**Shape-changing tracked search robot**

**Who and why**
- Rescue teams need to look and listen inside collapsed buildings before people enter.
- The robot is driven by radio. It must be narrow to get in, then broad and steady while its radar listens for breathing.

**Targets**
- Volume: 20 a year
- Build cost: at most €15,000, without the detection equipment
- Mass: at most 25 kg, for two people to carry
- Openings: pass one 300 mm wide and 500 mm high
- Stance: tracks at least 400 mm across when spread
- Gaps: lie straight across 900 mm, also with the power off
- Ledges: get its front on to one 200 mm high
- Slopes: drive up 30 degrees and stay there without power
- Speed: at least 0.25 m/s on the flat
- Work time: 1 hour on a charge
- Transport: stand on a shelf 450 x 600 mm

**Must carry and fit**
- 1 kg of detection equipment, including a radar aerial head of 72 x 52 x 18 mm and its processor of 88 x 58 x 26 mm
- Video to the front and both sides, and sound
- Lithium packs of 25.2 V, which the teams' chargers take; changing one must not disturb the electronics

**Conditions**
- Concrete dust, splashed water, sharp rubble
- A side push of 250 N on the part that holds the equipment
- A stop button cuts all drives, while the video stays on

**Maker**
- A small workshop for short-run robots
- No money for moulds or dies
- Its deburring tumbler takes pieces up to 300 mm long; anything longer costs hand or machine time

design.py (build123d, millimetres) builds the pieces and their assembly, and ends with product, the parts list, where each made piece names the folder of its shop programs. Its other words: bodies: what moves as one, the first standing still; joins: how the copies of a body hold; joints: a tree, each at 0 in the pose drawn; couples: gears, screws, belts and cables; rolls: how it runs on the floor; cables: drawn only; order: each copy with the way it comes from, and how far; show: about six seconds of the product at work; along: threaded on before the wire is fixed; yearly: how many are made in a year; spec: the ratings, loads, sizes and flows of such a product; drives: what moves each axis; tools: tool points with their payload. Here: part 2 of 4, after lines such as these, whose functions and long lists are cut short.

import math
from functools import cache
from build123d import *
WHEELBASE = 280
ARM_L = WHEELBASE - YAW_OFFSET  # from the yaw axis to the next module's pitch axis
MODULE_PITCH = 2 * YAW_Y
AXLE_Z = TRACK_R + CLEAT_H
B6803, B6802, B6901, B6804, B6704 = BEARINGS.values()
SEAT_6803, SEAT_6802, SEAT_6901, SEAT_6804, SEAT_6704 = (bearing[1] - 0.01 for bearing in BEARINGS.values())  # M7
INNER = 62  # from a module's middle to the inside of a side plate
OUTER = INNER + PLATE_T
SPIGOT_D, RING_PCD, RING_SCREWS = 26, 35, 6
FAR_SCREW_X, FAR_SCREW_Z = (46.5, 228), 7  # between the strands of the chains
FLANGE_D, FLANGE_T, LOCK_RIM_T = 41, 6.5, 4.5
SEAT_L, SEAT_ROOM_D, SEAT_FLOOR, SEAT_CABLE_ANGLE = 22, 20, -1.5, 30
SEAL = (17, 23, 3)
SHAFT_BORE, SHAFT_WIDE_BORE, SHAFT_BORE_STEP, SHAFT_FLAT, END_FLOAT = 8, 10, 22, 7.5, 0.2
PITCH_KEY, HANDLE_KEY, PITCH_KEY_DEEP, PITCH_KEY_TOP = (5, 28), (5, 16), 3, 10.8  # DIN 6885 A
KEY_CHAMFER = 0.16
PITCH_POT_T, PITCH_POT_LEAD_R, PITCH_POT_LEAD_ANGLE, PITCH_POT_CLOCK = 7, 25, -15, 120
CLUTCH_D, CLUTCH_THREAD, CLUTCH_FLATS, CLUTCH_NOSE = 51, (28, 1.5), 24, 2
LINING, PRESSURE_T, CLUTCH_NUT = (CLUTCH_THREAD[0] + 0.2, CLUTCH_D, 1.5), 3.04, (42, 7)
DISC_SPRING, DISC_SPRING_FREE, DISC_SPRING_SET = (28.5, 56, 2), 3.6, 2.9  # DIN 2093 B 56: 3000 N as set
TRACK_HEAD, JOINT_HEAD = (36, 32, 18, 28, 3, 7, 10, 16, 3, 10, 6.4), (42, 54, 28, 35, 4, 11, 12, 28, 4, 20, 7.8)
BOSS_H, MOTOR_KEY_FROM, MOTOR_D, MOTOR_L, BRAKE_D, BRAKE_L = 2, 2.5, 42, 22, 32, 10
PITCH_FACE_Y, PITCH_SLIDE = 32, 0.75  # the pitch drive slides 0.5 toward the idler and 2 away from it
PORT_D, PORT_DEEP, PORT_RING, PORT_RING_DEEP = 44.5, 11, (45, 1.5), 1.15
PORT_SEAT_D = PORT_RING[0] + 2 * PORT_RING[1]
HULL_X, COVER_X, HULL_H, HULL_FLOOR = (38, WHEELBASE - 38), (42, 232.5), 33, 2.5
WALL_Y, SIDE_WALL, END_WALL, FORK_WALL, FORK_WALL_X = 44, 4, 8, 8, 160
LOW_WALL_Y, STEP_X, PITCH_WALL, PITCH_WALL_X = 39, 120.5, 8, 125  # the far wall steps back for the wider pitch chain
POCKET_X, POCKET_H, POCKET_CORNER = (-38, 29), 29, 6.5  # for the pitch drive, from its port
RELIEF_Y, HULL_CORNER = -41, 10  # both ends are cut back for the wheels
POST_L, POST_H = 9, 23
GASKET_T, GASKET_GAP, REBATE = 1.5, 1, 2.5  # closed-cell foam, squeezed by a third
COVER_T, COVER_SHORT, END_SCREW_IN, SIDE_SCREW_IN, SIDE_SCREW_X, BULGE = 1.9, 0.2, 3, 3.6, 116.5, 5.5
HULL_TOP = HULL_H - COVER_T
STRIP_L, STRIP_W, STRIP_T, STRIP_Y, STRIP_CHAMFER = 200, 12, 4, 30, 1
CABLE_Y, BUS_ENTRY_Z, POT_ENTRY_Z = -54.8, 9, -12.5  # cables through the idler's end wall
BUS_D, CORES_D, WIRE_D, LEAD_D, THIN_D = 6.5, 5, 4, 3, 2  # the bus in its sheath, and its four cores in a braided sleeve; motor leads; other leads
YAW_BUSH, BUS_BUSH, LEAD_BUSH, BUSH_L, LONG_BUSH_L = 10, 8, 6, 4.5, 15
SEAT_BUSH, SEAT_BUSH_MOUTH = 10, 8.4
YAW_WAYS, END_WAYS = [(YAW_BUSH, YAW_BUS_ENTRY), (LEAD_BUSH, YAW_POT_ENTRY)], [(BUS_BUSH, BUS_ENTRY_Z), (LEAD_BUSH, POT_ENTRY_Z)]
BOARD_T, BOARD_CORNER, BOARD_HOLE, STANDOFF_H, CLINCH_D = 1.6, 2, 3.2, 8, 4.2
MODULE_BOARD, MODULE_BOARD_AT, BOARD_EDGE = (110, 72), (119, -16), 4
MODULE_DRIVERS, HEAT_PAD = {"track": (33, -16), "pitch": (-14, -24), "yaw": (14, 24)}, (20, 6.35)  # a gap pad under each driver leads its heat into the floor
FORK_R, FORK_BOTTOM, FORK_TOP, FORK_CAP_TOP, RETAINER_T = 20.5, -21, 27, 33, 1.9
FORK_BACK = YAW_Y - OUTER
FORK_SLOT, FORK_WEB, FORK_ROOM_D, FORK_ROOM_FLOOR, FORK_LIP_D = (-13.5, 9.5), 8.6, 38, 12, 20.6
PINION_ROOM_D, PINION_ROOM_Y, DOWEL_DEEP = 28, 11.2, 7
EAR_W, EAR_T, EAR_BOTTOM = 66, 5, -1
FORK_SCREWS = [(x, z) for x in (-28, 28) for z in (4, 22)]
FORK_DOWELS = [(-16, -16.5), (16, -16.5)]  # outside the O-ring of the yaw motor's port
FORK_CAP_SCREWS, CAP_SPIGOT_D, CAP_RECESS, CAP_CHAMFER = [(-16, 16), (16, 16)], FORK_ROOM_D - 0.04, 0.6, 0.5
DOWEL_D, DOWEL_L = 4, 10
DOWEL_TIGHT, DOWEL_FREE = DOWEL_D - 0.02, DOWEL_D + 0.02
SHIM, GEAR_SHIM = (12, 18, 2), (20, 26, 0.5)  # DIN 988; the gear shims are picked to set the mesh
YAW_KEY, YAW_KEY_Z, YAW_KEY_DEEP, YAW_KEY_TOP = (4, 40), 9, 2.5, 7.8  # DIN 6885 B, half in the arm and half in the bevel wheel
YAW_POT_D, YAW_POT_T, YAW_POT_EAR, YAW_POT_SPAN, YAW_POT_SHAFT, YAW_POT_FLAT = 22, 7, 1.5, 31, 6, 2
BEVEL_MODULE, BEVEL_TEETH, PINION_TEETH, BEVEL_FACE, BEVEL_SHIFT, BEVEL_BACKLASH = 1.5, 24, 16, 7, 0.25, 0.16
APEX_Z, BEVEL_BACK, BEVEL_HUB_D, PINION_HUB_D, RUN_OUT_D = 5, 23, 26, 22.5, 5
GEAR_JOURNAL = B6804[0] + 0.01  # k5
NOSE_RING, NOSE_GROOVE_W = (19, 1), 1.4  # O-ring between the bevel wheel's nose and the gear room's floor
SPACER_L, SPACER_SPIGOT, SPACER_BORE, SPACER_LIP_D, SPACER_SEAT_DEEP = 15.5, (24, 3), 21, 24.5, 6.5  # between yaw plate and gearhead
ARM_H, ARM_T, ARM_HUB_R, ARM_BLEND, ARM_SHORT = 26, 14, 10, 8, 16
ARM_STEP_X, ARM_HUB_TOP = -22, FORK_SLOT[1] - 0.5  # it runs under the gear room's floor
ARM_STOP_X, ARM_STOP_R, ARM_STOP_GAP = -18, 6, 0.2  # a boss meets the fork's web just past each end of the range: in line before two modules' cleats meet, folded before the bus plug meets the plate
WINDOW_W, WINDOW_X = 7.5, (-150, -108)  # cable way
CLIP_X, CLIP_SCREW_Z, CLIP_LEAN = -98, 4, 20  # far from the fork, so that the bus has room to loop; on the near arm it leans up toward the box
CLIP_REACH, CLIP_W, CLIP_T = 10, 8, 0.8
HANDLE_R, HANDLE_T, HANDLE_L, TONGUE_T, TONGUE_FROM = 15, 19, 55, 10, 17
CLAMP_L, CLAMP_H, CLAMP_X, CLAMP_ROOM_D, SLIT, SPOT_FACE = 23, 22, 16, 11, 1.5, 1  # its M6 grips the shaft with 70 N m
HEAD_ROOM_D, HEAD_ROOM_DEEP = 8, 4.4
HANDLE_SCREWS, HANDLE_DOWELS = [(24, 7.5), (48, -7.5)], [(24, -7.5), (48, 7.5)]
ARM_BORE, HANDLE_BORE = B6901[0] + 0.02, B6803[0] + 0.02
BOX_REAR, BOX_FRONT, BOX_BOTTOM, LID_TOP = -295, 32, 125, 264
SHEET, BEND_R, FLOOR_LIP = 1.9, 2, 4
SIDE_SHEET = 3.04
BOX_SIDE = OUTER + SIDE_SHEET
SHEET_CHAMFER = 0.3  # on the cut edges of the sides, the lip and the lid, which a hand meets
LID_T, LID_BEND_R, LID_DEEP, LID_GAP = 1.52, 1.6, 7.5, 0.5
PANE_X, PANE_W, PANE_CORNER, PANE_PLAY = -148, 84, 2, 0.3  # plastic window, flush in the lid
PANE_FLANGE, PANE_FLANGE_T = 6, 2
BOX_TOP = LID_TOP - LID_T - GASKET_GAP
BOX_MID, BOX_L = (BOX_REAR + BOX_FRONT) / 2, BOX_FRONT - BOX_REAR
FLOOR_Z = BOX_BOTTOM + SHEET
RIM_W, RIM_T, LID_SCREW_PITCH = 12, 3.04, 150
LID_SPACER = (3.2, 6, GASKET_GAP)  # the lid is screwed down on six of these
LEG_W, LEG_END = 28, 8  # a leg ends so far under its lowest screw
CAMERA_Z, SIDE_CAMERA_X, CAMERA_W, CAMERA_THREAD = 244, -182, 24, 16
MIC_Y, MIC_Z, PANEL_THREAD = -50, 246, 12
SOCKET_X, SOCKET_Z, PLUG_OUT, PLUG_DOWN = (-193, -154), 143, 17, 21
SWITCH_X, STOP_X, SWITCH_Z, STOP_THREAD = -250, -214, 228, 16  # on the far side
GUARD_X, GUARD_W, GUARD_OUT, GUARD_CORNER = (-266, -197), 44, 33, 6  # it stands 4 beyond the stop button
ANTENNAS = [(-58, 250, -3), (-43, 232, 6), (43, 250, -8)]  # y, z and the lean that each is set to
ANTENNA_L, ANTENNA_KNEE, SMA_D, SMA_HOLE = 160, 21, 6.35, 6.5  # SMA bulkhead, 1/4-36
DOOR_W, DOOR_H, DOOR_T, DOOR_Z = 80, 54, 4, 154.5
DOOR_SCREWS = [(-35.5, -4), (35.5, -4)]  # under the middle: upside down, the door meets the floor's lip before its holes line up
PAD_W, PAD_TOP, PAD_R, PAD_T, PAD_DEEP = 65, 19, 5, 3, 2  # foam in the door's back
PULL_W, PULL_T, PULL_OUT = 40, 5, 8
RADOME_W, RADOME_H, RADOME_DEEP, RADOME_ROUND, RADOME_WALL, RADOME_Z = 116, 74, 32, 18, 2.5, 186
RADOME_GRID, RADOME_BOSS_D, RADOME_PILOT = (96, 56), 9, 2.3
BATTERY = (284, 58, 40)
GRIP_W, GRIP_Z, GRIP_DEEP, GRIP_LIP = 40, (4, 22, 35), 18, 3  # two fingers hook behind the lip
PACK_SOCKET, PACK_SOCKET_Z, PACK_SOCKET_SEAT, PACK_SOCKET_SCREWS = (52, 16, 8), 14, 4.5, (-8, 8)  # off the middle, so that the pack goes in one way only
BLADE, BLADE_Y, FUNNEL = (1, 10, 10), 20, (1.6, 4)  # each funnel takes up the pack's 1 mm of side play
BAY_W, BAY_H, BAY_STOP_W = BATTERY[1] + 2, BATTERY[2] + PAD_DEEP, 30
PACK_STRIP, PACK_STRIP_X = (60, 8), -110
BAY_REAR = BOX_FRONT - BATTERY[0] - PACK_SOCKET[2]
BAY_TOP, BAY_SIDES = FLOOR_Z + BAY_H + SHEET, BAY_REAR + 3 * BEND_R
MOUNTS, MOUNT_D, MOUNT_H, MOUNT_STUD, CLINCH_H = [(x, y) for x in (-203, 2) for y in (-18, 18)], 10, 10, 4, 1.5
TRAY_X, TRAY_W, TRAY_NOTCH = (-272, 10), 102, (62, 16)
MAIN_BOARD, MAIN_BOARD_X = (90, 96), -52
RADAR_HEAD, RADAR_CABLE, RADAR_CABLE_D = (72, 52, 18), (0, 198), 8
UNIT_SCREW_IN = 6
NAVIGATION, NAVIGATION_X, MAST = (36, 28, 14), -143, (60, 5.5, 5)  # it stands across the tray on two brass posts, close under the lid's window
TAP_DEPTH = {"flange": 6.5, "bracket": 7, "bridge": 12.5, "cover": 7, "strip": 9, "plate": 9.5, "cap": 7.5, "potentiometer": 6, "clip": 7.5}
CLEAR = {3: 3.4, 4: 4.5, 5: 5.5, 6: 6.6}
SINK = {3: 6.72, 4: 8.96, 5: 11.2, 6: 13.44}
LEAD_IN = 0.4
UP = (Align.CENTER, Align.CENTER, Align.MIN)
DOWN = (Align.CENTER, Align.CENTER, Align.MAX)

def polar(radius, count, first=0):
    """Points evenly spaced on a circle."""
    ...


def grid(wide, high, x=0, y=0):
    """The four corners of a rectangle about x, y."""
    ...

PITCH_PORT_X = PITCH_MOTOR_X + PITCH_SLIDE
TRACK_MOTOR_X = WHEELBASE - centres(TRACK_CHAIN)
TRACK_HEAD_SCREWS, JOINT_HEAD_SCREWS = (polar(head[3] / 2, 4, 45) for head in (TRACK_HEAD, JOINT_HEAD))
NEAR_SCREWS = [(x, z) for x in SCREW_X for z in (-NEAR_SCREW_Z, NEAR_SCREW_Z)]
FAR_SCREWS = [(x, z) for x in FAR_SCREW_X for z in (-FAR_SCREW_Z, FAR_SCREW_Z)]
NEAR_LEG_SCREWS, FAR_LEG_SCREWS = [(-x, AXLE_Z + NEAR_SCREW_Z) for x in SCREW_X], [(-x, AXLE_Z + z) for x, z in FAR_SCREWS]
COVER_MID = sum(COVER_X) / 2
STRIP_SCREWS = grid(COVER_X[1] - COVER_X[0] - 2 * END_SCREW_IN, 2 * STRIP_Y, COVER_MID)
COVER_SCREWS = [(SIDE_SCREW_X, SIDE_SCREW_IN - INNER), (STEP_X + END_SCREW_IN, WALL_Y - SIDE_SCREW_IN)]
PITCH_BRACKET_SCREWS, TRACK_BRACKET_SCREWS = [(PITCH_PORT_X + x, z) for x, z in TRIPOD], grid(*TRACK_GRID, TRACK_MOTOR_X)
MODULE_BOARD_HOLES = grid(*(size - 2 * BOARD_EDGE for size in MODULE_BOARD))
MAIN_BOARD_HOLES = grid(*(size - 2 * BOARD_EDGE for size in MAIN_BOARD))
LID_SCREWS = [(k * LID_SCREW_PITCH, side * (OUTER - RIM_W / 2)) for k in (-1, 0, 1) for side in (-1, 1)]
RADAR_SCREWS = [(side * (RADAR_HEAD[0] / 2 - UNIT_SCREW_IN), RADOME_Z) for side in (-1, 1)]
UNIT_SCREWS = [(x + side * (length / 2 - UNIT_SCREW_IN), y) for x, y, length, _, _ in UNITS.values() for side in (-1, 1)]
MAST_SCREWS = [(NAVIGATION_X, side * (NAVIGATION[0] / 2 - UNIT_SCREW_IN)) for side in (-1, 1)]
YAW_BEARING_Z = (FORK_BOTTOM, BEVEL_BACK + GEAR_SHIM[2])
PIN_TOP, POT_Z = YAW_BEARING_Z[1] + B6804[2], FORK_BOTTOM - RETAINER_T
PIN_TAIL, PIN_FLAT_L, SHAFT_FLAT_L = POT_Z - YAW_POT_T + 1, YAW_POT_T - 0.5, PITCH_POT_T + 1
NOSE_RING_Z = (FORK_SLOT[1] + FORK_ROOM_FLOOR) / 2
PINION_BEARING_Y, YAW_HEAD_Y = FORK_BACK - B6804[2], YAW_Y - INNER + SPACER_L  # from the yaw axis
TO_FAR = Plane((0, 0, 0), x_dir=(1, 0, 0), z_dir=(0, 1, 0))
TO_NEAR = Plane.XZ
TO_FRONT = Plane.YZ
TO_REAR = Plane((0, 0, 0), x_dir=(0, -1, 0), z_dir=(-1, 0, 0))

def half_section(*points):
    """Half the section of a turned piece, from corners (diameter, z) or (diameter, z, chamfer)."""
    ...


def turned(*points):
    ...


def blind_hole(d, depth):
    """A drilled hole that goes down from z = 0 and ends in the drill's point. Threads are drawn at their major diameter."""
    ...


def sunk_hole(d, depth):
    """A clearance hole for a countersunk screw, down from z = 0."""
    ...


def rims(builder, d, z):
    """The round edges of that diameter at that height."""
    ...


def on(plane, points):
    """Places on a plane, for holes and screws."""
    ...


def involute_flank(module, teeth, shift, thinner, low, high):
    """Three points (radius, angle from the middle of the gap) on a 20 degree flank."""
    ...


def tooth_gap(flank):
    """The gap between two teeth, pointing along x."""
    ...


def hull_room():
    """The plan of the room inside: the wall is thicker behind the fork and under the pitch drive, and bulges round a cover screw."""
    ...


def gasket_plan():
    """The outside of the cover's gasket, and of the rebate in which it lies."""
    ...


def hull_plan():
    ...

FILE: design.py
@cache
def make_centre_box():
    near, far, low, pocket = TO_NEAR.offset(INNER), TO_FAR.offset(WALL_Y), TO_FAR.offset(LOW_WALL_Y), TO_FAR.offset(PITCH_FACE_Y)
    with BuildPart() as hull:
        extrude(Pos(0, 0, -HULL_H) * hull_plan(), HULL_H + HULL_TOP)
        for plane, end in ((far, WHEELBASE), (low, STEP_X)):  # chain gallery, which leaves two posts
            with BuildSketch(plane):
                Rectangle(end, 3 * HULL_H, align=(Align.MIN, Align.CENTER))
                with Locations([(x, 0) for x in FAR_SCREW_X]):
                    Rectangle(POST_L, POST_H, mode=Mode.SUBTRACT)
            extrude(amount=INNER, mode=Mode.SUBTRACT)
        with BuildSketch(pocket):
            with Locations((PITCH_PORT_X + sum(POCKET_X) / 2, 0)):
                RectangleRounded(POCKET_X[1] - POCKET_X[0], 2 * POCKET_H, POCKET_CORNER)
        extrude(amount=INNER, mode=Mode.SUBTRACT)
        extrude(Pos(0, 0, HULL_FLOOR - HULL_H) * hull_room(), 2 * HULL_H, dir=(0, 0, 1), mode=Mode.SUBTRACT)
        extrude(Pos(0, 0, HULL_TOP) * gasket_plan(), GASKET_GAP, dir=(0, 0, -1), mode=Mode.SUBTRACT)
        with Locations(on(pocket, [(PITCH_PORT_X, 0)]) + on(far, [(TRACK_MOTOR_X, 0)]) + on(near, [(ARM_L, APEX_Z)])):  # motor ports with their O-ring seats
            Cylinder(PORT_D / 2, PORT_DEEP, align=DOWN, mode=Mode.SUBTRACT)
            Cylinder(PORT_SEAT_D / 2, PORT_RING_DEEP, align=DOWN, mode=Mode.SUBTRACT)
        with Locations(on(far, TRACK_BRACKET_SCREWS)):
            add(blind_hole(3, TAP_DEPTH["bracket"]), mode=Mode.SUBTRACT)
        with Locations(on(pocket, PITCH_BRACKET_SCREWS)):
            add(blind_hole(5, TAP_DEPTH["bridge"]), mode=Mode.SUBTRACT)
        with Locations(on(near, NEAR_SCREWS + [(ARM_L + x, z) for x, z in FORK_SCREWS]) + on(TO_FAR.offset(INNER), FAR_SCREWS)):
            add(blind_hole(4, TAP_DEPTH["plate"]), mode=Mode.SUBTRACT)
        with Locations(on(Plane.XY.offset(HULL_TOP), STRIP_SCREWS + COVER_SCREWS)):
            add(blind_hole(3, TAP_DEPTH["cover"]), mode=Mode.SUBTRACT)
        with Locations([Pos(x, y, -HULL_H) * Rot(180, 0, 0) for x, y in STRIP_SCREWS]):
            add(blind_hole(3, TAP_DEPTH["strip"]), mode=Mode.SUBTRACT)
        with Locations(Pos(*MODULE_BOARD_AT, -HULL_H)):
            with Locations(MODULE_BOARD_HOLES):
                Cylinder(CLINCH_D / 2, HULL_FLOOR, align=UP, mode=Mode.SUBTRACT)
        for bush, (x, z) in YAW_WAYS:
            with Locations(on(near, [(ARM_L + x, z)])):
                Cylinder(bush / 2, FORK_WALL + HULL_CORNER + 2, align=DOWN, mode=Mode.SUBTRACT)
        for bush, z in END_WAYS:
            with Locations(Pos(HULL_X[0], CABLE_Y, z) * Rot(0, 90, 0)):
                Cylinder(bush / 2, 2 * HULL_CORNER, align=UP, mode=Mode.SUBTRACT)
    return hull.part


@cache
def make_cover():
    # It lies on the rim of the centre box; its screws stand outside the gasket
    with BuildPart() as cover:
        with BuildSketch() as plan:
            (left, right), near, far, low = COVER_X, COVER_SHORT - INNER, WALL_Y - COVER_SHORT, LOW_WALL_Y - COVER_SHORT
            Polygon((left, near), (right, near), (right, far), (STEP_X, far), (STEP_X, low), (left, low), align=None)
            fillet(plan.vertices(), 1)
            with Locations(STRIP_SCREWS + COVER_SCREWS):
                Circle(3.2 / 2, mode=Mode.SUBTRACT)
        extrude(amount=COVER_T)
    return cover.part


@cache
def make_cover_gasket():
    with BuildPart() as gasket:
        extrude(gasket_plan() - hull_room(), GASKET_T, dir=(0, 0, 1))
    return gasket.part


@cache
def make_slide_strip():
    # The track's teeth slide on it between the wheels
    with BuildPart() as strip:
        with BuildSketch():
            RectangleRounded(STRIP_L, STRIP_W, 3)
        extrude(amount=STRIP_T)
        chamfer(strip.edges().group_by(Axis.Z)[-1], STRIP_CHAMFER)
        with Locations([(x - COVER_MID, 0, STRIP_T) for x, y in STRIP_SCREWS if y > 0]):
            add(sunk_hole(3, STRIP_T), mode=Mode.SUBTRACT)
    return strip.part


def bare_board(size, holes):
    with BuildPart() as board:
        with BuildSketch():
            RectangleRounded(*size, BOARD_CORNER)
            with Locations(holes):
                Circle(BOARD_HOLE / 2, mode=Mode.SUBTRACT)
        extrude(amount=BOARD_T)
    return board.part


@cache
def make_module_board():
    return bare_board(MODULE_BOARD, MODULE_BOARD_HOLES)


# ---------------------------------------------------------------- Yaw joint, arm and handle, about the yaw axis

def fork_plan():
    with BuildSketch() as plan:
        Circle(FORK_R)
        Rectangle(2 * FORK_R, FORK_BACK, align=(Align.CENTER, Align.MIN))
    return plan.sketch


@cache
def make_yaw_fork():
    # The gear room is shut, and packed with grease: only the bevel wheel's nose passes its floor
    back, (low, high), shoulder = TO_FAR.offset(FORK_BACK), FORK_SLOT, FORK_BOTTOM + B6901[2]
    with BuildPart() as fork:
        extrude(Pos(0, 0, FORK_BOTTOM) * fork_plan(), FORK_TOP - FORK_BOTTOM)
        with Locations((0, FORK_BACK, EAR_BOTTOM)):
            Box(EAR_W, EAR_T, FORK_TOP - EAR_BOTTOM, align=(Align.CENTER, Align.MAX, Align.MIN))
        revolve(half_section((0, FORK_BOTTOM), (SEAT_6901, FORK_BOTTOM), (SEAT_6901, shoulder), (FORK_LIP_D, shoulder), (FORK_LIP_D, FORK_ROOM_FLOOR),
                             (FORK_ROOM_D, FORK_ROOM_FLOOR), (FORK_ROOM_D, FORK_TOP), (0, FORK_TOP)), Axis.Z, mode=Mode.SUBTRACT)
        chamfer(rims(fork, FORK_ROOM_D, FORK_TOP) + rims(fork, FORK_LIP_D, FORK_ROOM_FLOOR) + rims(fork, SEAT_6901, FORK_BOTTOM), LEAD_IN)
        with Locations((0, FORK_WEB, low)):  # the arm swings here
            Box(EAR_W, 2 * FORK_R, high - low, align=(Align.CENTER, Align.MAX, Align.MIN), mode=Mode.SUBTRACT)
        with Locations(on(back, [(0, -APEX_Z)])):  # room for the pinion, and the seat of its bearing
            add(turned((0, 0), (SEAT_6804 + 2 * LEAD_IN, 0), (SEAT_6804, -LEAD_IN), (SEAT_6804, -B6804[2]), (PINION_ROOM_D, -B6804[2]),
                       (PINION_ROOM_D, PINION_ROOM_Y - FORK_BACK), (0, PINION_ROOM_Y - FORK_BACK)), mode=Mode.SUBTRACT)
        with Locations(on(back, [(x, -z) for x, z in FORK_SCREWS])):
            Cylinder(CLEAR[4] / 2, EAR_T, align=DOWN, mode=Mode.SUBTRACT)
        with Locations(on(back, [(x, -z) for x, z in FORK_DOWELS])):
            Cylinder(DOWEL_FREE / 2, DOWEL_DEEP, align=DOWN, mode=Mode.SUBTRACT)
        with Locations(on(Plane.XY.offset(FORK_TOP), FORK_CAP_SCREWS)):
            add(blind_hole(3, TAP_DEPTH["cap"]), mode=Mode.SUBTRACT)
        with Locations([Pos(x, y, FORK_BOTTOM) * Rot(180, 0, 0) for x, y in polar(YAW_POT_SPAN / 2, 2)]):
            add(blind_hole(3, TAP_DEPTH["potentiometer"]), mode=Mode.SUBTRACT)
    return fork.part


@cache
def make_bearing_retainer():
    # The potentiometer's screws hold it against the outer ring of the fork's 6901
    with BuildPart() as retainer:
        extrude(fork_plan(), RETAINER_T)
        Hole(FORK_LIP_D / 2)
        with Locations(polar(YAW_POT_SPAN / 2, 2)):
            Hole(CLEAR[3] / 2)
    return retainer.part


@cache
def make_yaw_spacer():
    # Carries the yaw gearmotor, and the 6704 at the tail of the pinion's shank; z = 0 lies on the inside of the yaw plate
    (spigot, high), boss, seat = SPACER_SPIGOT, BOSS_H + 0.2 - SPACER_L, SPACER_SEAT_DEEP - SPACER_L
    with BuildPart() as spacer:
        revolve(half_section((JOINT_HEAD[2], -SPACER_L, LEAD_IN), (JOINT_HEAD[0], -SPACER_L, LEAD_IN), (JOINT_HEAD[0], 0, LEAD_IN), (spigot - 0.04, 0), (spigot - 0.04, high, 0.3), (SPACER_BORE, high, 0.3),
                             (SPACER_BORE, seat + 1), (SPACER_LIP_D, seat + 1), (SPACER_LIP_D, seat), (SEAT_6704, seat), (SEAT_6704, boss, 0.3), (JOINT_HEAD[2], boss)), Axis.Z)
        with Locations(JOINT_HEAD_SCREWS):
            Hole(CLEAR[4] / 2)
    return spacer.part


@cache
def make_fork_cap():
    low = YAW_BEARING_Z[1]
    with BuildPart() as cap:
        extrude(Pos(0, 0, FORK_TOP) * fork_plan(), FORK_CAP_TOP - FORK_TOP)
        chamfer(cap.edges().group_by(Axis.Z)[-1], CAP_CHAMFER)
        with Locations((0, 0, low)):
            Cylinder(CAP_SPIGOT_D / 2, FORK_TOP - low, align=UP)
            Cylinder(SEAT_6804 / 2, B6804[2], align=UP, mode=Mode.SUBTRACT)
            Cylinder(PINION_ROOM_D / 2, B6804[2] + CAP_RECESS, align=UP, mode=Mode.SUBTRACT)
        chamfer(rims(cap, SEAT_6804, low) + rims(cap, CAP_SPIGOT_D, low), LEAD_IN)
        with Locations(on(Plane.XY.offset(FORK_CAP_TOP), FORK_CAP_SCREWS)):
            add(sunk_hole(3, FORK_CAP_TOP - FORK_TOP), mode=Mode.SUBTRACT)
    return cap.part


@cache
def make_yaw_pin():
    # One key carries the torque from the bevel wheel into the arm, with 110 MPa as rated; the flatted tail turns the potentiometer
    tail, step, top, thin = PIN_TAIL, YAW_BEARING_Z[0] - 1, PIN_TOP, YAW_POT_SHAFT - 0.04
    with BuildPart() as pin:
        revolve(half_section((0, tail), (thin, tail, LEAD_IN), (thin, step), (B6901[0], step, LEAD_IN), (B6901[0], top, LEAD_IN), (0, top)), Axis.Z)
        with BuildSketch(TO_REAR.offset(B6901[0] / 2 - YAW_KEY_DEEP)):
            with Locations((0, YAW_KEY_Z)):
                SlotCenterToCenter(YAW_KEY[1], YAW_KEY[0], rotation=90)
        extrude(amount=YAW_KEY[0], mode=Mode.SUBTRACT)
        with BuildSketch(TO_REAR.offset(YAW_POT_FLAT)):
            with Locations((0, tail)):
                Rectangle(B6901[0], 2 * PIN_FLAT_L)
        extrude(amount=2, mode=Mode.SUBTRACT)
    return pin.part


def bevel_gear(teeth, mate, shift, hub_d, back, end):
    """A straight bevel gear with its apex at the origin. Its hub reaches to back, and its journal on to end; a gap points along x."""
    cone, far = math.atan2(teeth, mate), BEVEL_MODULE * math.hypot(teeth, mate) / 2
    toe = 1 - BEVEL_FACE / far
    back_r = far * math.tan(cone)  # radius of the spur gear that has the same tooth form
    tip, root = BEVEL_MODULE * (1 + shift), BEVEL_MODULE * (shift - 1.25)
    corner = lambda rise, k=1: (2 * k * (far * math.sin(cone) + rise * math.cos(cone)), k * (far * math.cos(cone) - rise * math.sin(cone)))
    heel, front = corner(root - 0.6), corner(root - 0.4, toe)
    gap = tooth_gap(involute_flank(BEVEL_MODULE, 2 * back_r / BEVEL_MODULE, shift, BEVEL_BACKLASH / 2, back_r + root, back_r + tip + 0.2))
    apex = far / math.cos(cone)
    sections = [Plane((0, 0, k * apex), x_dir=(math.cos(cone), 0, -math.sin(cone)), z_dir=(math.sin(cone), 0, math.cos(cone))) * scale(gap, k, about=(0, 0, 0)) for k in (toe - 0.1, 1.1)]
    slot = loft(sections, ruled=True)
    with BuildPart() as gear:
        revolve(half_section((0, front[1]), front, corner(tip, toe), corner(tip), heel, (hub_d, heel[1] + 0.2), (hub_d, back), (GEAR_JOURNAL, back), (GEAR_JOURNAL, end, LEAD_IN), (0, end)), Axis.Z)
        with PolarLocations(0, teeth):
            add(slot, mode=Mode.SUBTRACT)
    return gear.part


@cache
def make_bevel_wheel():
    # Its journal runs in the cap's 6804; its nose reaches through the gear room's floor to the arm, and carries the O-ring
    nose, low, groove = FORK_LIP_D - 0.2, ARM_HUB_TOP - APEX_Z, NOSE_RING_Z - APEX_Z - NOSE_GROOVE_W / 2
    blank = bevel_gear(BEVEL_TEETH, PINION_TEETH, -BEVEL_SHIFT, BEVEL_HUB_D, BEVEL_BACK - APEX_Z, PIN_TOP - APEX_Z)
    with BuildPart() as wheel:
        add(blank)
        revolve(half_section((0, low), (nose, low, 0.3), (nose, groove), (NOSE_RING[0], groove), (NOSE_RING[0], groove + NOSE_GROOVE_W), (nose, groove + NOSE_GROOVE_W),
                             (nose, BEVEL_BACK - APEX_Z), (0, BEVEL_BACK - APEX_Z)), Axis.Z)
        Hole(B6901[0] / 2)
        Box(YAW_KEY_TOP, YAW_KEY[0], PIN_TOP, align=(Align.MAX, Align.CENTER, Align.MIN), mode=Mode.SUBTRACT)
    return wheel.part


@cache
def make_bevel_pinion():
    # Solid under its teeth. Its shank runs in a 6804 and a 6704, so the gearhead gives only torque; the keyway is slotted into a run-out hole
    (shaft, long, key, key_long, key_top), end = JOINT_HEAD[6:], YAW_HEAD_Y - BOSS_H - 0.3
    run_out = YAW_HEAD_Y - MOTOR_KEY_FROM - key_long - RUN_OUT_D / 2 + 1
    blank = bevel_gear(PINION_TEETH, BEVEL_TEETH, BEVEL_SHIFT, PINION_HUB_D, PINION_BEARING_Y - GEAR_SHIM[2], end)
    with BuildPart() as pinion:
        add(blank)
        with Locations((0, 0, YAW_HEAD_Y - long - 0.5)):
            Cylinder(shaft / 2, long, align=UP, mode=Mode.SUBTRACT)
        chamfer(rims(pinion, shaft, end), LEAD_IN)
        with Locations((0, 0, run_out)):
            Box(key_top, key, end, align=(Align.MIN, Align.CENTER, Align.MIN), mode=Mode.SUBTRACT)
            Cylinder(RUN_OUT_D / 2, PINION_HUB_D, rotation=(0, 90, 0), align=UP, mode=Mode.SUBTRACT)
    return pinion.part


@cache
def make_link_arm():
    # From the pitch shaft's plug the bus runs to a clip: on the near arm through the window, on the far arm under the lower edge
    end, inner = ARM_SHORT - ARM_L, TO_FAR.offset(ARM_T / 2)
    with BuildPart() as arm:
        with BuildSketch() as plan:
            Circle(ARM_HUB_R)
            Rectangle(-end, ARM_T, align=(Align.MAX, Align.CENTER))
            with Locations([(ARM_STOP_X, side * (FORK_WEB - ARM_STOP_GAP - ARM_STOP_R)) for side in (-1, 1)]):
                Circle(ARM_STOP_R)
            fillet(plan.vertices().filter_by_position(Axis.X, ARM_STOP_X - ARM_STOP_R, -1), ARM_BLEND)
            Circle(ARM_BORE / 2, mode=Mode.SUBTRACT)
        extrude(amount=ARM_H / 2, both=True)
        with Locations((ARM_STEP_X, 0, ARM_HUB_TOP)):
            Box(ARM_L, ARM_H, ARM_H, align=(Align.MIN, Align.CENTER, Align.MIN), mode=Mode.SUBTRACT)
        chamfer(rims(arm, ARM_BORE, ARM_HUB_TOP), LEAD_IN)
        Box(YAW_KEY_TOP, YAW_KEY[0], ARM_H, align=(Align.MAX, Align.CENTER, Align.CENTER), mode=Mode.SUBTRACT)
        with BuildSketch(inner):
            SlotCenterPoint((sum(WINDOW_X) / 2, 0), (WINDOW_X[1], 0), WINDOW_W)
        extrude(amount=-ARM_T, mode=Mode.SUBTRACT)
        for d, points in ((4, HANDLE_SCREWS), (DOWEL_TIGHT, HANDLE_DOWELS), (3, [(ARM_L + CLIP_X, CLIP_SCREW_Z)])):  # M4, dowels, M3
            with Locations(on(TO_NEAR, [(x - ARM_L, z) for x, z in points])):
                Hole(d / 2)
        with Locations(Pos(CLIP_X, 0, -ARM_H / 2) * Rot(180, 0, 0)):
            add(blind_hole(3, TAP_DEPTH["clip"]), mode=Mode.SUBTRACT)
    return arm.part


@cache
def make_link_handle():
    # Keyed and clamped on the pitch shaft; z = 0 lies on the arm, x points along it
    with BuildPart() as handle:
        with BuildSketch() as plan:
            Circle(HANDLE_R)
            Rectangle(HANDLE_L, ARM_H, align=(Align.MIN, Align.CENTER))
            Rectangle(CLAMP_L, CLAMP_H, align=(Align.MAX, Align.CENTER))
            fillet(plan.vertices().filter_by(lambda v: abs(v.Y) > 1 and math.hypot(v.X, v.Y) < HANDLE_R + 0.1), 5)
            fillet(plan.vertices().filter_by(lambda v: v.X in (HANDLE_L, -CLAMP_L)), 2)
            Circle(HANDLE_BORE / 2, mode=Mode.SUBTRACT)
        extrude(amount=HANDLE_T)
        chamfer(rims(handle, HANDLE_BORE, HANDLE_T), LEAD_IN)
        with BuildSketch():
            Rectangle(PITCH_KEY_TOP, PITCH_KEY[0], align=(Align.MIN, Align.CENTER))
            Rectangle(CLAMP_L, SLIT, align=(Align.MAX, Align.CENTER))
        extrude(amount=HANDLE_T, mode=Mode.SUBTRACT)
        with Locations((TONGUE_FROM, 0, TONGUE_T)):  # clears the control box's leg
            Box(HANDLE_L, 2 * ARM_H, HANDLE_T, align=(Align.MIN, Align.CENTER, Align.MIN), mode=Mode.SUBTRACT)
        with Locations(on(Plane.XY.offset(TONGUE_T), HANDLE_SCREWS)):
            CounterBoreHole(CLEAR[4] / 2, HEAD_ROOM_D / 2, HEAD_ROOM_DEEP)
        with Locations(HANDLE_DOWELS):
            Hole(DOWEL_FREE / 2)
        with Locations(Pos(-CLAMP_X, 0, HANDLE_T / 2) * Rot(-90, 0, 0)):
            Cylinder(CLEAR[6] / 2, CLAMP_H, align=UP, mode=Mode.SUBTRACT)
            Cylinder(6 / 2, CLAMP_H, align=DOWN, mode=Mode.SUBTRACT)  # M6
            with Locations((0, 0, CLAMP_H / 2 - SPOT_FACE)):
                Cylinder(CLAMP_ROOM_D / 2, CLAMP_H, align=UP, mode=Mode.SUBTRACT)
    return handle.part


# ---------------------------------------------------------------- Control box: a welded sheet body on four legs

def box_side(screws, holes, outward):
    """A side wall with its two legs, drawn in the robot's x and z. outward is the way along z that its outer face looks; the edges that are welded stay square."""
    with BuildPart() as side:
        with BuildSketch() as outline:
            with Locations((BOX_MID, BOX_BOTTOM)):
                Rectangle(BOX_L, BOX_TOP - BOX_BOTTOM, align=(Align.CENTER, Align.MIN))
            fillet(outline.vertices().group_by(Axis.Y)[0].sort_by(Axis.X)[0], BEND_R + SHEET)
            with Locations([(x, z - LEG_END) for x, z in screws]):
                RectangleRounded(LEG_W, BOX_BOTTOM, 2, align=(Align.CENTER, Align.MIN))
            for d, points in [(CLEAR[4], screws), (CAMERA_THREAD + 0.2, [(SIDE_CAMERA_X, CAMERA_Z)]), *holes]:
                with Locations(points):
                    Circle(d / 2, mode=Mode.SUBTRACT)
        extrude(amount=SIDE_SHEET)
        inner, outer = (face.outer_wire().edges() for face in side.faces().filter_by(Plane.XY).sort_by(Axis.Z)[::outward])
        chamfer(outer + inner.filter_by(lambda edge: edge.center().Y < BOX_BOTTOM - 1), SHEET_CHAMFER)
    return side.part


@cache
def make_box_near_side():
    return box_side(NEAR_LEG_SCREWS, [(PANEL_THREAD + 0.2, [(x, SOCKET_Z) for x in SOCKET_X])], 1)


SWITCH_HOLES = [(PANEL_THREAD + 0.2, [(SWITCH_X, SWITCH_Z)]), (STOP_THREAD + 0.2, [(STOP_X, SWITCH_Z)])]


@cache
def make_box_far_side():
    return box_side(FAR_LEG_SCREWS, SWITCH_HOLES, -1)


REAR_HOLES = [(SMA_HOLE, [(y, z) for y, z, _ in ANTENNAS]), (CLEAR[3], RADAR_SCREWS + grid(*RADOME_GRID, 0, RADOME_Z)), (RADAR_CABLE_D, [RADAR_CABLE])]


def bent_strip(corners, thickness, radius):
    """The section of a sheet that is bent at each corner, from the corners of its middle line."""
    with BuildSketch() as section:
        with BuildLine():
            FilletPolyline(*corners, radius=radius + thickness / 2)
        trace(line_width=thickness)
    return section.sketch


@cache
def make_box_floor():
    # Floor and rear wall in one; the floor runs on under the front wall as a lip
    x, z = BOX_REAR + SHEET / 2, BOX_BOTTOM + SHEET / 2
    with BuildPart() as floor:
        extrude(Plane.XZ * bent_strip([(x, BOX_TOP), (x, z), (BOX_FRONT + FLOOR_LIP, z)], SHEET, BEND_R), OUTER, both=True)
        chamfer(floor.faces().sort_by(Axis.X)[-1].edges().sort_by(Axis.Z)[-1], SHEET_CHAMFER)
        for d, points in REAR_HOLES:
            with Locations(on(TO_FRONT.offset(BOX_REAR), points)):
                Cylinder(d / 2, SHEET, align=UP, mode=Mode.SUBTRACT)
    return floor.part


@cache
def make_box_front():
    # Drawn in the robot's y and z
    with BuildPart() as front:
        with BuildSketch():
            with Locations((0, FLOOR_Z)):
                Rectangle(2 * OUTER, BOX_TOP - FLOOR_Z, align=(Align.CENTER, Align.MIN))
                RectangleRounded(BAY_W, 2 * BAY_H, BEND_R, mode=Mode.SUBTRACT)  # the battery slides in here
            for d, points in ((CAMERA_THREAD + 0.2, [(0, CAMERA_Z)]), (PANEL_THREAD + 0.2, [(MIC_Y, MIC_Z)]), (CLINCH_D, [(y, DOOR_Z + z) for y, z in DOOR_SCREWS])):
                with Locations(points):
                    Circle(d / 2, mode=Mode.SUBTRACT)
        extrude(amount=SHEET)
    return front.part


@cache
def make_switch_guard():
    # A channel under the stop button and the main switch, whose nuts hold it: the robot falls on its rims. z = 0 lies on the wall, y = 0 in the switches
    y = (GUARD_W - SHEET) / 2
    with BuildPart() as guard:
        extrude(Plane.YZ.offset(GUARD_X[0]) * bent_strip([(-y, GUARD_OUT), (-y, SHEET / 2), (y, SHEET / 2), (y, GUARD_OUT)], SHEET, BEND_R), GUARD_X[1] - GUARD_X[0], dir=(1, 0, 0))
        fillet(guard.edges().filter_by(Axis.Y).group_by(Axis.Z)[-1], GUARD_CORNER)
        for d, [(x, _)] in SWITCH_HOLES:
            with Locations((x, 0)):
                Hole(d / 2)
    return guard.part


def rim(screw_hole, thickness):
    with BuildPart() as frame:
        with BuildSketch():
            Rectangle(BOX_L - 2 * SHEET, 2 * OUTER)
            RectangleRounded(BOX_L - 2 * SHEET - 2 * RIM_W, 2 * OUTER - 2 * RIM_W, 5, mode=Mode.SUBTRACT)
            with Locations(LID_SCREWS):
                Circle(screw_hole / 2, mode=Mode.SUBTRACT)
        extrude(amount=thickness)
    return frame.part


@cache
def make_box_rim():
    return rim(3, RIM_T)  # tapped M3


@cache
def make_lid_gasket():
    return rim(LID_SPACER[1] + 0.2, GASKET_T)


@cache
def make_battery_bay():
    # A channel over the battery; the tab that carries its socket reaches down to the floor, and is welded there like the sides
    y, z, front = (BAY_W + SHEET) / 2, BAY_TOP - SHEET / 2, BOX_FRONT - SHEET
    stop = BAY_REAR - SHEET / 2
    with BuildPart() as bay:
        extrude(TO_FRONT.offset(front) * bent_strip([(-y, FLOOR_Z), (-y, z), (y, z), (y, FLOOR_Z)], SHEET, BEND_R), front - BAY_SIDES, dir=(-1, 0, 0))
        extrude(Plane.XZ * bent_strip([(stop, FLOOR_Z), (stop, z), (BAY_REAR + 4 * BEND_R, z)], SHEET, BEND_R), BAY_STOP_W / 2, both=True)
        with Locations(MOUNTS):
            Hole(CLINCH_D / 2, 2 * BAY_TOP)
        with Locations(on(TO_FRONT.offset(BAY_REAR), [(y, FLOOR_Z + PACK_SOCKET_Z) for y in PACK_SOCKET_SCREWS])):
            Cylinder(CLINCH_D / 2, SHEET, align=DOWN, mode=Mode.SUBTRACT)
    return bay.part


@cache
def make_pack_strip():
    # Foam under the bay's roof; it holds the pack down with 19 N, so that 45 N draw it out
    with BuildPart() as strip:
        with BuildSketch():
            RectangleRounded(*PACK_STRIP, 1)
        extrude(amount=PAD_T)
    return strip.part

LID_INSIDE = (BOX_L + 2 * LID_GAP, 2 * BOX_SIDE + 2 * LID_GAP)
LID_CORNER_GAP = 0.2


@cache
def make_lid():
    # z = 0 is the underside of its top
    with BuildPart() as lid:
        for plane, across, along in ((Plane.XZ, *LID_INSIDE), (Plane.YZ, *LID_INSIDE[::-1])):
            half, low = (across + LID_T) / 2, LID_T - LID_DEEP
            extrude(plane * bent_strip([(-half, low), (-half, LID_T / 2), (half, LID_T / 2), (half, low)], LID_T, LID_BEND_R), along / 2 - LID_BEND_R, both=True)
            with BuildSketch(plane):  # the flanges reach on into the corners
                with Locations((-half, low), (half, low)):
                    Rectangle(LID_T, -low - LID_BEND_R, align=(Align.CENTER, Align.MIN))
            extrude(amount=along / 2 - LID_CORNER_GAP, both=True)
        chamfer([edge for axis in (Axis.X, Axis.Y) for k in (0, -1) for edge in lid.edges().filter_by(Axis.Z).group_by(axis)[k]], SHEET_CHAMFER)
        chamfer(lid.edges().group_by(Axis.Z)[0].filter_by(lambda edge: edge.length > 2 * LID_T), SHEET_CHAMFER)
        with Locations(LID_SCREWS):
            Hole(CLEAR[3] / 2)
        with BuildSketch():
            with Locations((PANE_X - BOX_MID, 0)):
                RectangleRounded(PANE_W, PANE_W, PANE_CORNER)
        extrude(amount=LID_T, mode=Mode.SUBTRACT)
        chamfer(lid.faces().sort_by(Axis.Z)[-1].inner_wires().sort_by(SortBy.LENGTH)[-1].edges(), SHEET_CHAMFER)
    return lid.part


@cache
def make_lid_window():
    # The satellite receiver sees the sky through it. Its flange is bonded under the lid, on z = 0
    with BuildPart() as window:
        with BuildSketch():
            RectangleRounded(PANE_W + 2 * PANE_FLANGE, PANE_W + 2 * PANE_FLANGE, PANE_CORNER + PANE_FLANGE)
        extrude(amount=-PANE_FLANGE_T)
        with BuildSketch():
            RectangleRounded(PANE_W - 2 * PANE_PLAY, PANE_W - 2 * PANE_PLAY, PANE_CORNER)
        extrude(amount=LID_T)
    return window.part


def pad_plan():
    """The door's pad, which reaches down on to the lip of the floor."""
    with BuildSketch() as plan:
        with Locations((0, PAD_TOP)):
            Rectangle(PAD_W, DOOR_Z + PAD_TOP - FLOOR_Z + 0.5, align=(Align.CENTER, Align.MAX))
        fillet(plan.vertices().group_by(Axis.Y)[-1], PAD_R)
    return plan.sketch


@cache
def make_door_pad():
    # Squeezed by a third, it seals the opening and presses the pack on to its socket with 100 N
    with BuildPart() as pad:
        extrude(pad_plan(), PAD_T)
    return pad.part


@cache
def make_battery_door():
    with BuildPart() as door:
        with BuildSketch():
            RectangleRounded(DOOR_W, DOOR_H, 3)
        extrude(amount=DOOR_T)
        extrude(pad_plan(), PAD_DEEP, mode=Mode.SUBTRACT)
        with BuildSketch(Plane.XY.offset(DOOR_T)):
            SlotOverall(PULL_W, PULL_T)
        extrude(amount=PULL_OUT)
        with Locations(on(Plane.XY.offset(DOOR_T), DOOR_SCREWS)):
            add(sunk_hole(3, DOOR_T), mode=Mode.SUBTRACT)
    return door.part


@cache
def make_radome():
    # Plastic window over the radar's aerials; z = 0 lies on the rear wall
    with BuildPart() as radome:
        for inset, mode in ((0, Mode.ADD), (RADOME_WALL, Mode.SUBTRACT)):
            with BuildPart(mode=mode) as shell:
                with BuildSketch():
                    RectangleRounded(RADOME_W - 2 * inset, RADOME_H - 2 * inset, RADOME_ROUND + 1 - inset)
                extrude(amount=RADOME_DEEP - inset)
                fillet(shell.edges().group_by(Axis.Z)[-1], RADOME_ROUND - inset)
        with BuildSketch():
            with GridLocations(RADOME_GRID[0] + RADOME_BOSS_D, RADOME_GRID[1] + RADOME_BOSS_D, 2, 2):  # screw bosses, which fill the corners
                RectangleRounded(2 * RADOME_BOSS_D, 2 * RADOME_BOSS_D, RADOME_BOSS_D / 2)
        bosses = extrude(amount=RADOME_DEEP, mode=Mode.PRIVATE)
        add(bosses & shell.part)
        with GridLocations(*RADOME_GRID, 2, 2):
            Cylinder(RADOME_PILOT / 2, 10, align=UP, mode=Mode.SUBTRACT)
    return radome.part


@cache
def make_tray():
    # Carries the electronics on four rubber mounts; the bus cables come up through the notch
    with BuildPart() as tray:
        with BuildSketch():
            with Locations((sum(TRAY_X) / 2, 0)):
                RectangleRounded(TRAY_X[1] - TRAY_X[0], TRAY_W, 5)
            with Locations((sum(SOCKET_X) / 2, -TRAY_W / 2)):
                RectangleRounded(TRAY_NOTCH[0], 2 * TRAY_NOTCH[1], 5, mode=Mode.SUBTRACT)
            with Locations(MOUNTS + UNIT_SCREWS + MAST_SCREWS):
                Circle(CLEAR[3] / 2, mode=Mode.SUBTRACT)
            with Locations([(MAIN_BOARD_X + x, y) for x, y in MAIN_BOARD_HOLES]):
                Circle(CLINCH_D / 2, mode=Mode.SUBTRACT)
        extrude(amount=SHEET)
    return tray.part


@cache
def make_main_board():
    return bare_board(MAIN_BOARD, MAIN_BOARD_HOLES)


# ---------------------------------------------------------------- Bought parts

@cache
def make_ring(bore, outside, width):
    return turned((bore, 0), (outside, 0), (outside, width), (bore, width))


@cache
def make_inner_ring(bearing):
    bore, _, width, land = bearing
    return turned((bore, 0, 0.3), (land, 0), (land, width), (bore, width, 0.3))


@cache
def make_outer_ring(bearing):
    # With its balls and seals
    _, outside, width, land = bearing
    seal = max(outside - 4, land + 2)
    return turned((land + 0.4, 0.15), (seal, 0.15), (seal, 0), (outside, 0, 0.3), (outside, width, 0.3), (seal, width), (seal, width - 0.15), (land + 0.4, width - 0.15))


@cache
def make_lip_seal():
    bore, outside, width = SEAL
    return turned((bore + 2, 0), (outside, 0, 0.3), (outside, width), (bore + 1, width), (bore - 0.3, 1), (bore + 1, 1), (bore + 2.6, width - 1), (bore + 3.6, width - 1))


@cache
def make_o_ring(bore, cord):
    with BuildPart() as ring:
        Torus((bore + cord) / 2, cord / 2)
    return ring.part


@cache
def make_disc_spring():
    # As it is set; its inner rim stands on z = 0
    inside, outside, thick = DISC_SPRING
    return turned((inside, 0), (outside, DISC_SPRING_SET - thick), (outside, DISC_SPRING_SET), (inside, thick))


@cache
def make_clutch_nut():
    outside, high = CLUTCH_NUT
    with BuildPart() as nut:
        revolve(half_section((CLUTCH_THREAD[0], 0), (outside, 0, 1), (outside, high, 1), (CLUTCH_THREAD[0], high)), Axis.Z)
        with PolarLocations(outside / 2, 4):  # for a hook spanner
            Box(5, 5.5, high, align=UP, mode=Mode.SUBTRACT)
    return nut.part


@cache
def make_bush(cable, hole, length):
    # Flanged rubber bush
    return turned((cable, -length), (hole, -length, LEAD_IN), (hole, 0), (hole + 3, 0), (hole + 3, 1.5, 0.5), (cable, 1.5))


@cache
def make_seat_bush():
    # Lines the inner seat's whole cross hole; its bell mouth takes the cable's bend
    length = (FLANGE_D - SEAT_ROOM_D) / 2
    return turned((CORES_D, -BUSH_L), (SEAT_BUSH_MOUTH, -length), (SEAT_BUSH, -length, LEAD_IN), (SEAT_BUSH, 0), (SEAT_BUSH + 3, 0), (SEAT_BUSH + 3, 1.5, 0.5), (CORES_D, 1.5))


@cache
def make_screw(standard, d, length):
    """Socket screws; the origin is the middle of the face that bears on the work, or the top of a sunk head."""
    key = {"ISO10642": {3: 2, 4: 2.5}, "ISO7380": {3: 2, 4: 2.5, 5: 3}, "ISO4762": {4: 3, 5: 4, 6: 5}, "ISO4026": {3: 1.5}}[standard][d]
    head = {
        "ISO10642": [(d, (d - SINK[d]) / 2), (SINK[d], 0)],
        "ISO7380": [(d, 0), (1.9 * d, 0), (1.9 * d, 0.08 * d), (1.7 * d, 0.24 * d), (1.3 * d, 0.44 * d), (0.85 * d, 0.55 * d)],
        "ISO4762": [(d, 0), (1.5 * d + 1, 0), (1.5 * d + 1, d, 0.1 * d)],
        "ISO4026": [(d, 0)]}[standard]
    top = head[-1][1]
    with BuildPart() as screw:
        revolve(half_section((0, -length), (d, -length, 0.1 * d), *head, (0, top)), Axis.Z)
        with BuildSketch(Plane.XY.offset(top)):
            RegularPolygon(key / 2, 6, major_radius=False)
        extrude(amount=-0.42 * d, mode=Mode.SUBTRACT)
    return screw.part


@cache
def make_tapping_screw():
    return turned((0, -9.5), (0.6, -9.5), (2.9, -7.2), (2.9, 0), (5.5, 0), (5.5, 1.4), (3.6, 2.4), (0, 2.4))


@cache
def make_dowel():
    return turned((0, 0), (DOWEL_D, 0, LEAD_IN), (DOWEL_D, DOWEL_L, LEAD_IN), (0, DOWEL_L))


@cache
def make_heat_pad():
    # Squeezed by an eighth between the module board and the centre box's floor
    with BuildPart() as pad:
        Box(HEAT_PAD[0], *HEAT_PAD)
    return pad.part


@cache
def make_key(key, round_ends=True):
    with BuildPart() as part:
        with BuildSketch():
            SlotOverall(key[1], key[0]) if round_ends else Rectangle(key[1], key[0])
        extrude(amount=key[0])
        chamfer(part.faces().sort_by(Axis.Z)[0].edges() + part.faces().sort_by(Axis.Z)[-1].edges(), KEY_CHAMFER)
    return part.part


@cache
def make_clinch_nut():
    return turned((3, -0.9), (CLINCH_D, -0.9), (CLINCH_D, 0), (6.3, 0), (6.3, CLINCH_H), (3, CLINCH_H))


@cache
def make_panel_nut(d, flats, high):
    with BuildPart() as nut:
        with BuildSketch():
            RegularPolygon(flats / 2, 6, major_radius=False)
            Circle(d / 2, mode=Mode.SUBTRACT)
        extrude(amount=high)
    return nut.part


@cache
def make_gearmotor(head):
    # A flat brushless motor behind its gearhead, whose face lies on z = 0
    d, long, boss, circle, screw, deep, shaft = head[:7]
    tail, step = -long - MOTOR_L, [(MOTOR_D, -long, 0.5), (d, -long)] if d < MOTOR_D else [(d, -long - 0.5), (d - 1, -long), (d, 0.5 - long)]
    with BuildPart() as case:
        revolve(half_section((0, tail), (MOTOR_D, tail, 0.5), *step, (d, 0, 0.5), (boss - 0.04, 0), (boss - 0.04, BOSS_H, 0.3), (shaft + 0.1, BOSS_H), (shaft + 0.1, -10), (0, -10)), Axis.Z)
        with Locations(polar(circle / 2, 4, 45)):
            Cylinder(screw / 2, deep, align=DOWN, mode=Mode.SUBTRACT)
    return case.part


@cache
def make_brake(head):
    # Flanged to the motor's back
    back = -head[1] - MOTOR_L
    return turned((0, back - BRAKE_L), (BRAKE_D, back - BRAKE_L, 1), (BRAKE_D, back, 0.5), (0, back))


@cache
def make_gearmotor_shaft(head):
    d, long, key, key_long, key_top = head[6:]
    with BuildPart() as shaft:
        revolve(half_section((0, -10), (d, -10), (d, long, LEAD_IN), (0, long)), Axis.Z)
        with BuildSketch(TO_FRONT.offset(key_top - 0.2)):
            with Locations((0, max(MOTOR_KEY_FROM + key_long / 2, 9))):
                SlotOverall(key_long, key, rotation=90)
        extrude(amount=-key)
    return shaft.part


def pot_rotor(shaft, flat, outside, high):
    with BuildPart() as rotor:
        with BuildSketch():
            Circle(outside / 2)
            Circle(shaft / 2, mode=Mode.SUBTRACT)
            with Locations((-flat - 0.02, 0)):
                Rectangle(outside, outside, align=(Align.MAX, Align.CENTER))
            Circle(outside / 2, mode=Mode.INTERSECT)
        extrude(amount=high)
    return rotor.part


@cache
def make_pitch_pot():
    # z = 0 lies on the inner seat
    with BuildPart() as pot:
        with BuildSketch():
            Circle(FLANGE_D / 2)
            with PolarLocations(PITCH_POT_LEAD_R - 3, 1, PITCH_POT_LEAD_ANGLE):
                RectangleRounded(12, 8, 2)
            Circle(22.1 / 2, mode=Mode.SUBTRACT)
            with Locations(polar(RING_PCD / 2, 2, PITCH_POT_CLOCK)):
                Circle(3.2 / 2, mode=Mode.SUBTRACT)
        extrude(amount=-PITCH_POT_T)
        with Locations((0, 0, -PITCH_POT_T / 2)):
            Cylinder(25.1 / 2, 3.1, mode=Mode.SUBTRACT)
    return pot.part


@cache
def make_pitch_pot_rotor():
    with BuildPart() as rotor:
        add(pot_rotor(B6803[0] + 0.04, SHAFT_FLAT, 22, PITCH_POT_T - 1))
        with Locations((0, 0, PITCH_POT_T / 2 - 2)):
            add(make_ring(21, 25, 3))
    return rotor.part


@cache
def make_yaw_pot():
    # z = 0 lies on the fork
    with BuildPart() as pot:
        with BuildSketch():
            SlotCenterToCenter(YAW_POT_SPAN, 8)
            with Locations(polar(YAW_POT_SPAN / 2, 2)):
                Circle(3.2 / 2, mode=Mode.SUBTRACT)
        extrude(amount=-YAW_POT_EAR)
        revolve(half_section((0, 0), (YAW_POT_D, 0), (YAW_POT_D, -YAW_POT_T, 1), (0, -YAW_POT_T)), Axis.Z)
        revolve(half_section((0, 0), (10.1, 0), (10.1, -2), (14.1, -2), (14.1, -4.1), (10.1, -4.1), (10.1, 0.8 - YAW_POT_T), (0, 0.8 - YAW_POT_T)), Axis.Z, mode=Mode.SUBTRACT)
    return pot.part


@cache
def make_yaw_pot_rotor():
    with BuildPart() as rotor:
        add(pot_rotor(YAW_POT_SHAFT, YAW_POT_FLAT, 10, YAW_POT_T - 1.5))
        with Locations((0, 0, YAW_POT_T - 5.05)):
            add(make_ring(9, 14, 2))
    return rotor.part


@cache
def make_cable_clip():
    # z = 0 lies on the arm, the screw stands at the origin, the cable runs along x
    loop = (0, -CLIP_REACH)
    with BuildPart() as clip:
        with BuildSketch(Plane.YZ):
            with Locations((loop[1], BUS_D / 2 + CLIP_T)):
                Circle(BUS_D / 2 + CLIP_T + 0.05)
            with Locations((loop[1], 0)):
                Rectangle(4 - loop[1], 2 * CLIP_T, align=Align.MIN)
            with Locations((loop[1], BUS_D / 2 + CLIP_T)):
                Circle(BUS_D / 2 + 0.05, mode=Mode.SUBTRACT)
            split(bisect_by=Plane.XZ, keep=Keep.BOTTOM)
        extrude(amount=CLIP_W / 2, both=True)
        Hole(CLEAR[3] / 2)
    return clip.part


# Panel fittings have z = 0 on the outside of the wall and look along +z.

@cache
def make_camera():
    with BuildPart() as camera:
        with BuildSketch():
            RectangleRounded(CAMERA_W, CAMERA_W, 3)
        extrude(amount=4)
        chamfer(camera.edges().group_by(Axis.Z)[-1], 0.8)
        revolve(half_section((0, -20), (CAMERA_THREAD, -20, 0.5), (CAMERA_THREAD, 4), (14, 4), (14, 8, 0.5), (10, 8), (8, 7), (0, 7.6)), Axis.Z)
    return camera.part


@cache
def make_microphone():
    with BuildPart() as microphone:
        revolve(half_section((0, -16), (PANEL_THREAD, -16, 0.5), (PANEL_THREAD, 0), (19, 0), (19, 9, 1), (14, 9), (14, 7.5), (0, 7.5)), Axis.Z)
        with Locations(on(Plane.XY.offset(7.5), polar(4, 6) + [(0, 0)])):
            Hole(1, 2)
    return microphone.part


@cache
def make_bus_socket(flats, thread, long):
    # M12, four poles
    with BuildPart() as socket:
        with BuildSketch():
            RegularPolygon(flats / 2, 6, major_radius=False)
        extrude(amount=2)
        revolve(half_section((0, -long), (thread, -long, 0.5), (thread, 1), (PANEL_THREAD, 1.5), (PANEL_THREAD, 8, 0.5), (0, 8)), Axis.Z)
    return socket.part


@cache
def make_bus_plug():
    # Elbow plug; its cable leaves along -y
    with BuildPart() as plug:
        revolve(half_section((PANEL_THREAD, 2.5), (15, 2.5, 0.5), (15, 10.5, 0.5), (12.5, 10.5), (12.5, PLUG_OUT + 6.5, 2.5), (0, PLUG_OUT + 6.5), (0, 8), (PANEL_THREAD, 8)), Axis.Z)
        with Locations(Pos(0, 0, PLUG_OUT) * Rot(90, 0, 0)):
            add(turned((0, 0), (10.5, 0), (10.5, 11), (12, 11, 0.5), (12, PLUG_DOWN - 3, 0.5), (BUS_D + 3, PLUG_DOWN - 3), (BUS_D + 2, PLUG_DOWN), (0, PLUG_DOWN)))
    return plug.part


@cache
def make_antenna_socket():
    with BuildPart() as socket:
        with BuildSketch(Plane.XY.offset(-SHEET)):
            RegularPolygon(8 / 2, 6, major_radius=False)
        extrude(amount=-2)
        revolve(half_section((0, -11), (4, -11), (4, -SHEET - 1), (SMA_D, -SHEET - 1), (SMA_D, 7.5, 0.3), (0, 7.5)), Axis.Z)
    return socket.part


@cache
def make_antenna():
    # Swivel whip, folded up along +y at its knee
    with BuildPart() as antenna:
        revolve(half_section((SMA_D, 2.5), (10, 2.5, 0.5), (10, 11), (9, 11), (9, ANTENNA_KNEE), (0, ANTENNA_KNEE), (0, 7.5), (SMA_D, 7.5)), Axis.Z)
        with Locations(Pos(0, 0, ANTENNA_KNEE) * Rot(-90, 0, 0)):
            add(turned((0, -6), (11.5, -6, 2), (11.5, 22), (10.5, 23), (9.5, 0.55 * ANTENNA_L), (6, 0.68 * ANTENNA_L), (5, ANTENNA_L, 1.2), (0, ANTENNA_L)))
    return antenna.part


@cache
def make_main_switch():
    with BuildPart() as switch:
        with Locations((0, 0, -SIDE_SHEET)):
            Box(29, 17.5, 20, align=DOWN)
            Cylinder(PANEL_THREAD / 2, 12, align=UP)
            with Locations((-5, 0, -20), (5, 0, -20)):
                Box(0.8, 6.3, 8, align=DOWN)
        with Locations(Pos(0, 0, 8) * Rot(0, 10, 0)):
            add(turned((0, 0), (4, 0), (5.5, 17, 1.5), (0, 17)))
    return switch.part


@cache
def make_stop_button():
    # The contact block is drawn round, as it passes through the panel
    return turned((0, -28), (STOP_THREAD - 1, -28), (STOP_THREAD - 1, -10), (STOP_THREAD, -10), (STOP_THREAD, 0), (20, 0), (20, 5, 1), (13, 5), (13, 13), (30, 13, 1.5), (30, 21), (24, 25.5), (12, 27), (0, 27))


@cache
def make_unit(length, width, height):
    # A cased unit with two M3 holes in its base
    with BuildPart() as unit:
        with BuildSketch():
            RectangleRounded(length, width, 2)
        extrude(amount=height)
        chamfer(unit.edges().group_by(Axis.Z)[-1], 0.8)
        with GridLocations(length - 2 * UNIT_SCREW_IN, 0, 2, 1):
            Cylinder(3 / 2, 6, align=UP, mode=Mode.SUBTRACT)
    return unit.part


@cache
def make_mast():
    high, flats, stud = MAST
    with BuildPart() as mast:
        with BuildSketch():
            RegularPolygon(flats / 2, 6, major_radius=False)
        extrude(amount=high)
        revolve(half_section((0, high), (3, high), (3, high + stud, 0.3), (0, high + stud)), Axis.Z)
        Cylinder(3 / 2, 7, align=UP, mode=Mode.SUBTRACT)
    return mast.part


@cache
def make_radar_head():
    # Its cable leaves from a well in its base
    with BuildPart() as head:
        add(make_unit(*RADAR_HEAD))
        with Locations((-RADAR_CABLE[0], RADAR_CABLE[1] - RADOME_Z)):
            Cylinder(RADAR_CABLE_D / 2 + 1, BUSH_L, align=UP, mode=Mode.SUBTRACT)
    return head.part


@cache
def make_battery():
    with BuildPart() as battery:
        Box(*BATTERY, align=(Align.MIN, Align.CENTER, Align.MIN))
        fillet(battery.edges().filter_by(Axis.X), 6)
        chamfer(battery.faces().sort_by(Axis.X)[0].edges(), 2)
        for y in (-BLADE_Y, BLADE_Y):  # sprung contacts, each behind a funnel
            (flare, deep), half, floor = FUNNEL, BLADE[0] / 2, BLADE[2] + 1
            with BuildSketch(Plane.XY.offset(PACK_SOCKET_Z)):
                with Locations((0, y)):
                    Polygon((0, -half - flare), (deep, -half), (floor, -half), (floor, half), (deep, half), (0, half + flare), align=None)
            extrude(amount=BLADE[1] / 2 + flare, both=True, mode=Mode.SUBTRACT)
        with BuildSketch(Plane.XZ):  # the grip
            (low, lip, high), end = GRIP_Z, BATTERY[0]
            Polygon((end, low), (end, lip), (end - GRIP_LIP, lip), (end - GRIP_LIP, high), (end - GRIP_DEEP, high), (end - GRIP_DEEP, low), align=None)
        extrude(amount=GRIP_W / 2, both=True, mode=Mode.SUBTRACT)
    return battery.part


@cache
def make_pack_socket():
    # z = 0 lies on the bay's tab; the leads are soldered behind the blades
    with BuildPart() as socket:
        with BuildSketch():
            RectangleRounded(*PACK_SOCKET[:2], 2)
        extrude(amount=PACK_SOCKET[2])
        with Locations(on(Plane.XY.offset(PACK_SOCKET[2]), [(y, 0) for y in PACK_SOCKET_SCREWS])):
            CounterBoreHole(CLEAR[3] / 2, 6.5 / 2, PACK_SOCKET[2] - PACK_SOCKET_SEAT)
        with Locations((-BLADE_Y, 0, PACK_SOCKET[2]), (BLADE_Y, 0, PACK_SOCKET[2])):
            Box(*BLADE, align=UP)
        chamfer(socket.edges().filter_by(Axis.Y).group_by(Axis.Z)[-1], 0.3)
    return socket.part


@cache
def make_rubber_mount():
    return turned((0, -MOUNT_STUD), (3, -MOUNT_STUD, 0.3), (3, 0), (MOUNT_D, 0), (MOUNT_D, 1), (MOUNT_D - 1, MOUNT_H / 2), (MOUNT_D, MOUNT_H - 1), (MOUNT_D, MOUNT_H), (3, MOUNT_H), (3, MOUNT_H - 5), (0, MOUNT_H - 5))


# ---------------------------------------------------------------- Where each copy sits, and the order in which it goes in

places, bodies, joins, joints, couples, drives, cables = {}, {"module B": []}, [], [], [], [], []
X, Y, Z = Vector(1, 0, 0), Vector(0, 1, 0), Vector(0, 0, 1)
FLIP = Rot(180, 0, 0)
FRAME = {"A": Pos(0, MODULE_PITCH, AXLE_Z), "B": Pos(0, 0, AXLE_Z) * Rot(0, 180, 0), "C": Pos(0, -MODULE_PITCH, AXLE_Z)}
YAW_ARM, PITCH_ARM = {"A": "far arm", "B": "near arm"}, {"B": "far arm", "C": "near arm"}  # the arm on each module's fork, and on its pitch shaft


def fit(piece, body, frame, *spots):
    """Enters copies of a piece at spots in a frame, on a body, and gives their names."""
    names = []
    for spot in spots or [Pos()]:
        places.setdefault(piece, []).append(frame * spot)
        names.append(f"{piece}-{len(places[piece])}")
    bodies.setdefault(body, []).extend(names)
    return names


def point(frame, at):
    return [round(v, 3) for v in (frame * Pos(Vector(at))).position]
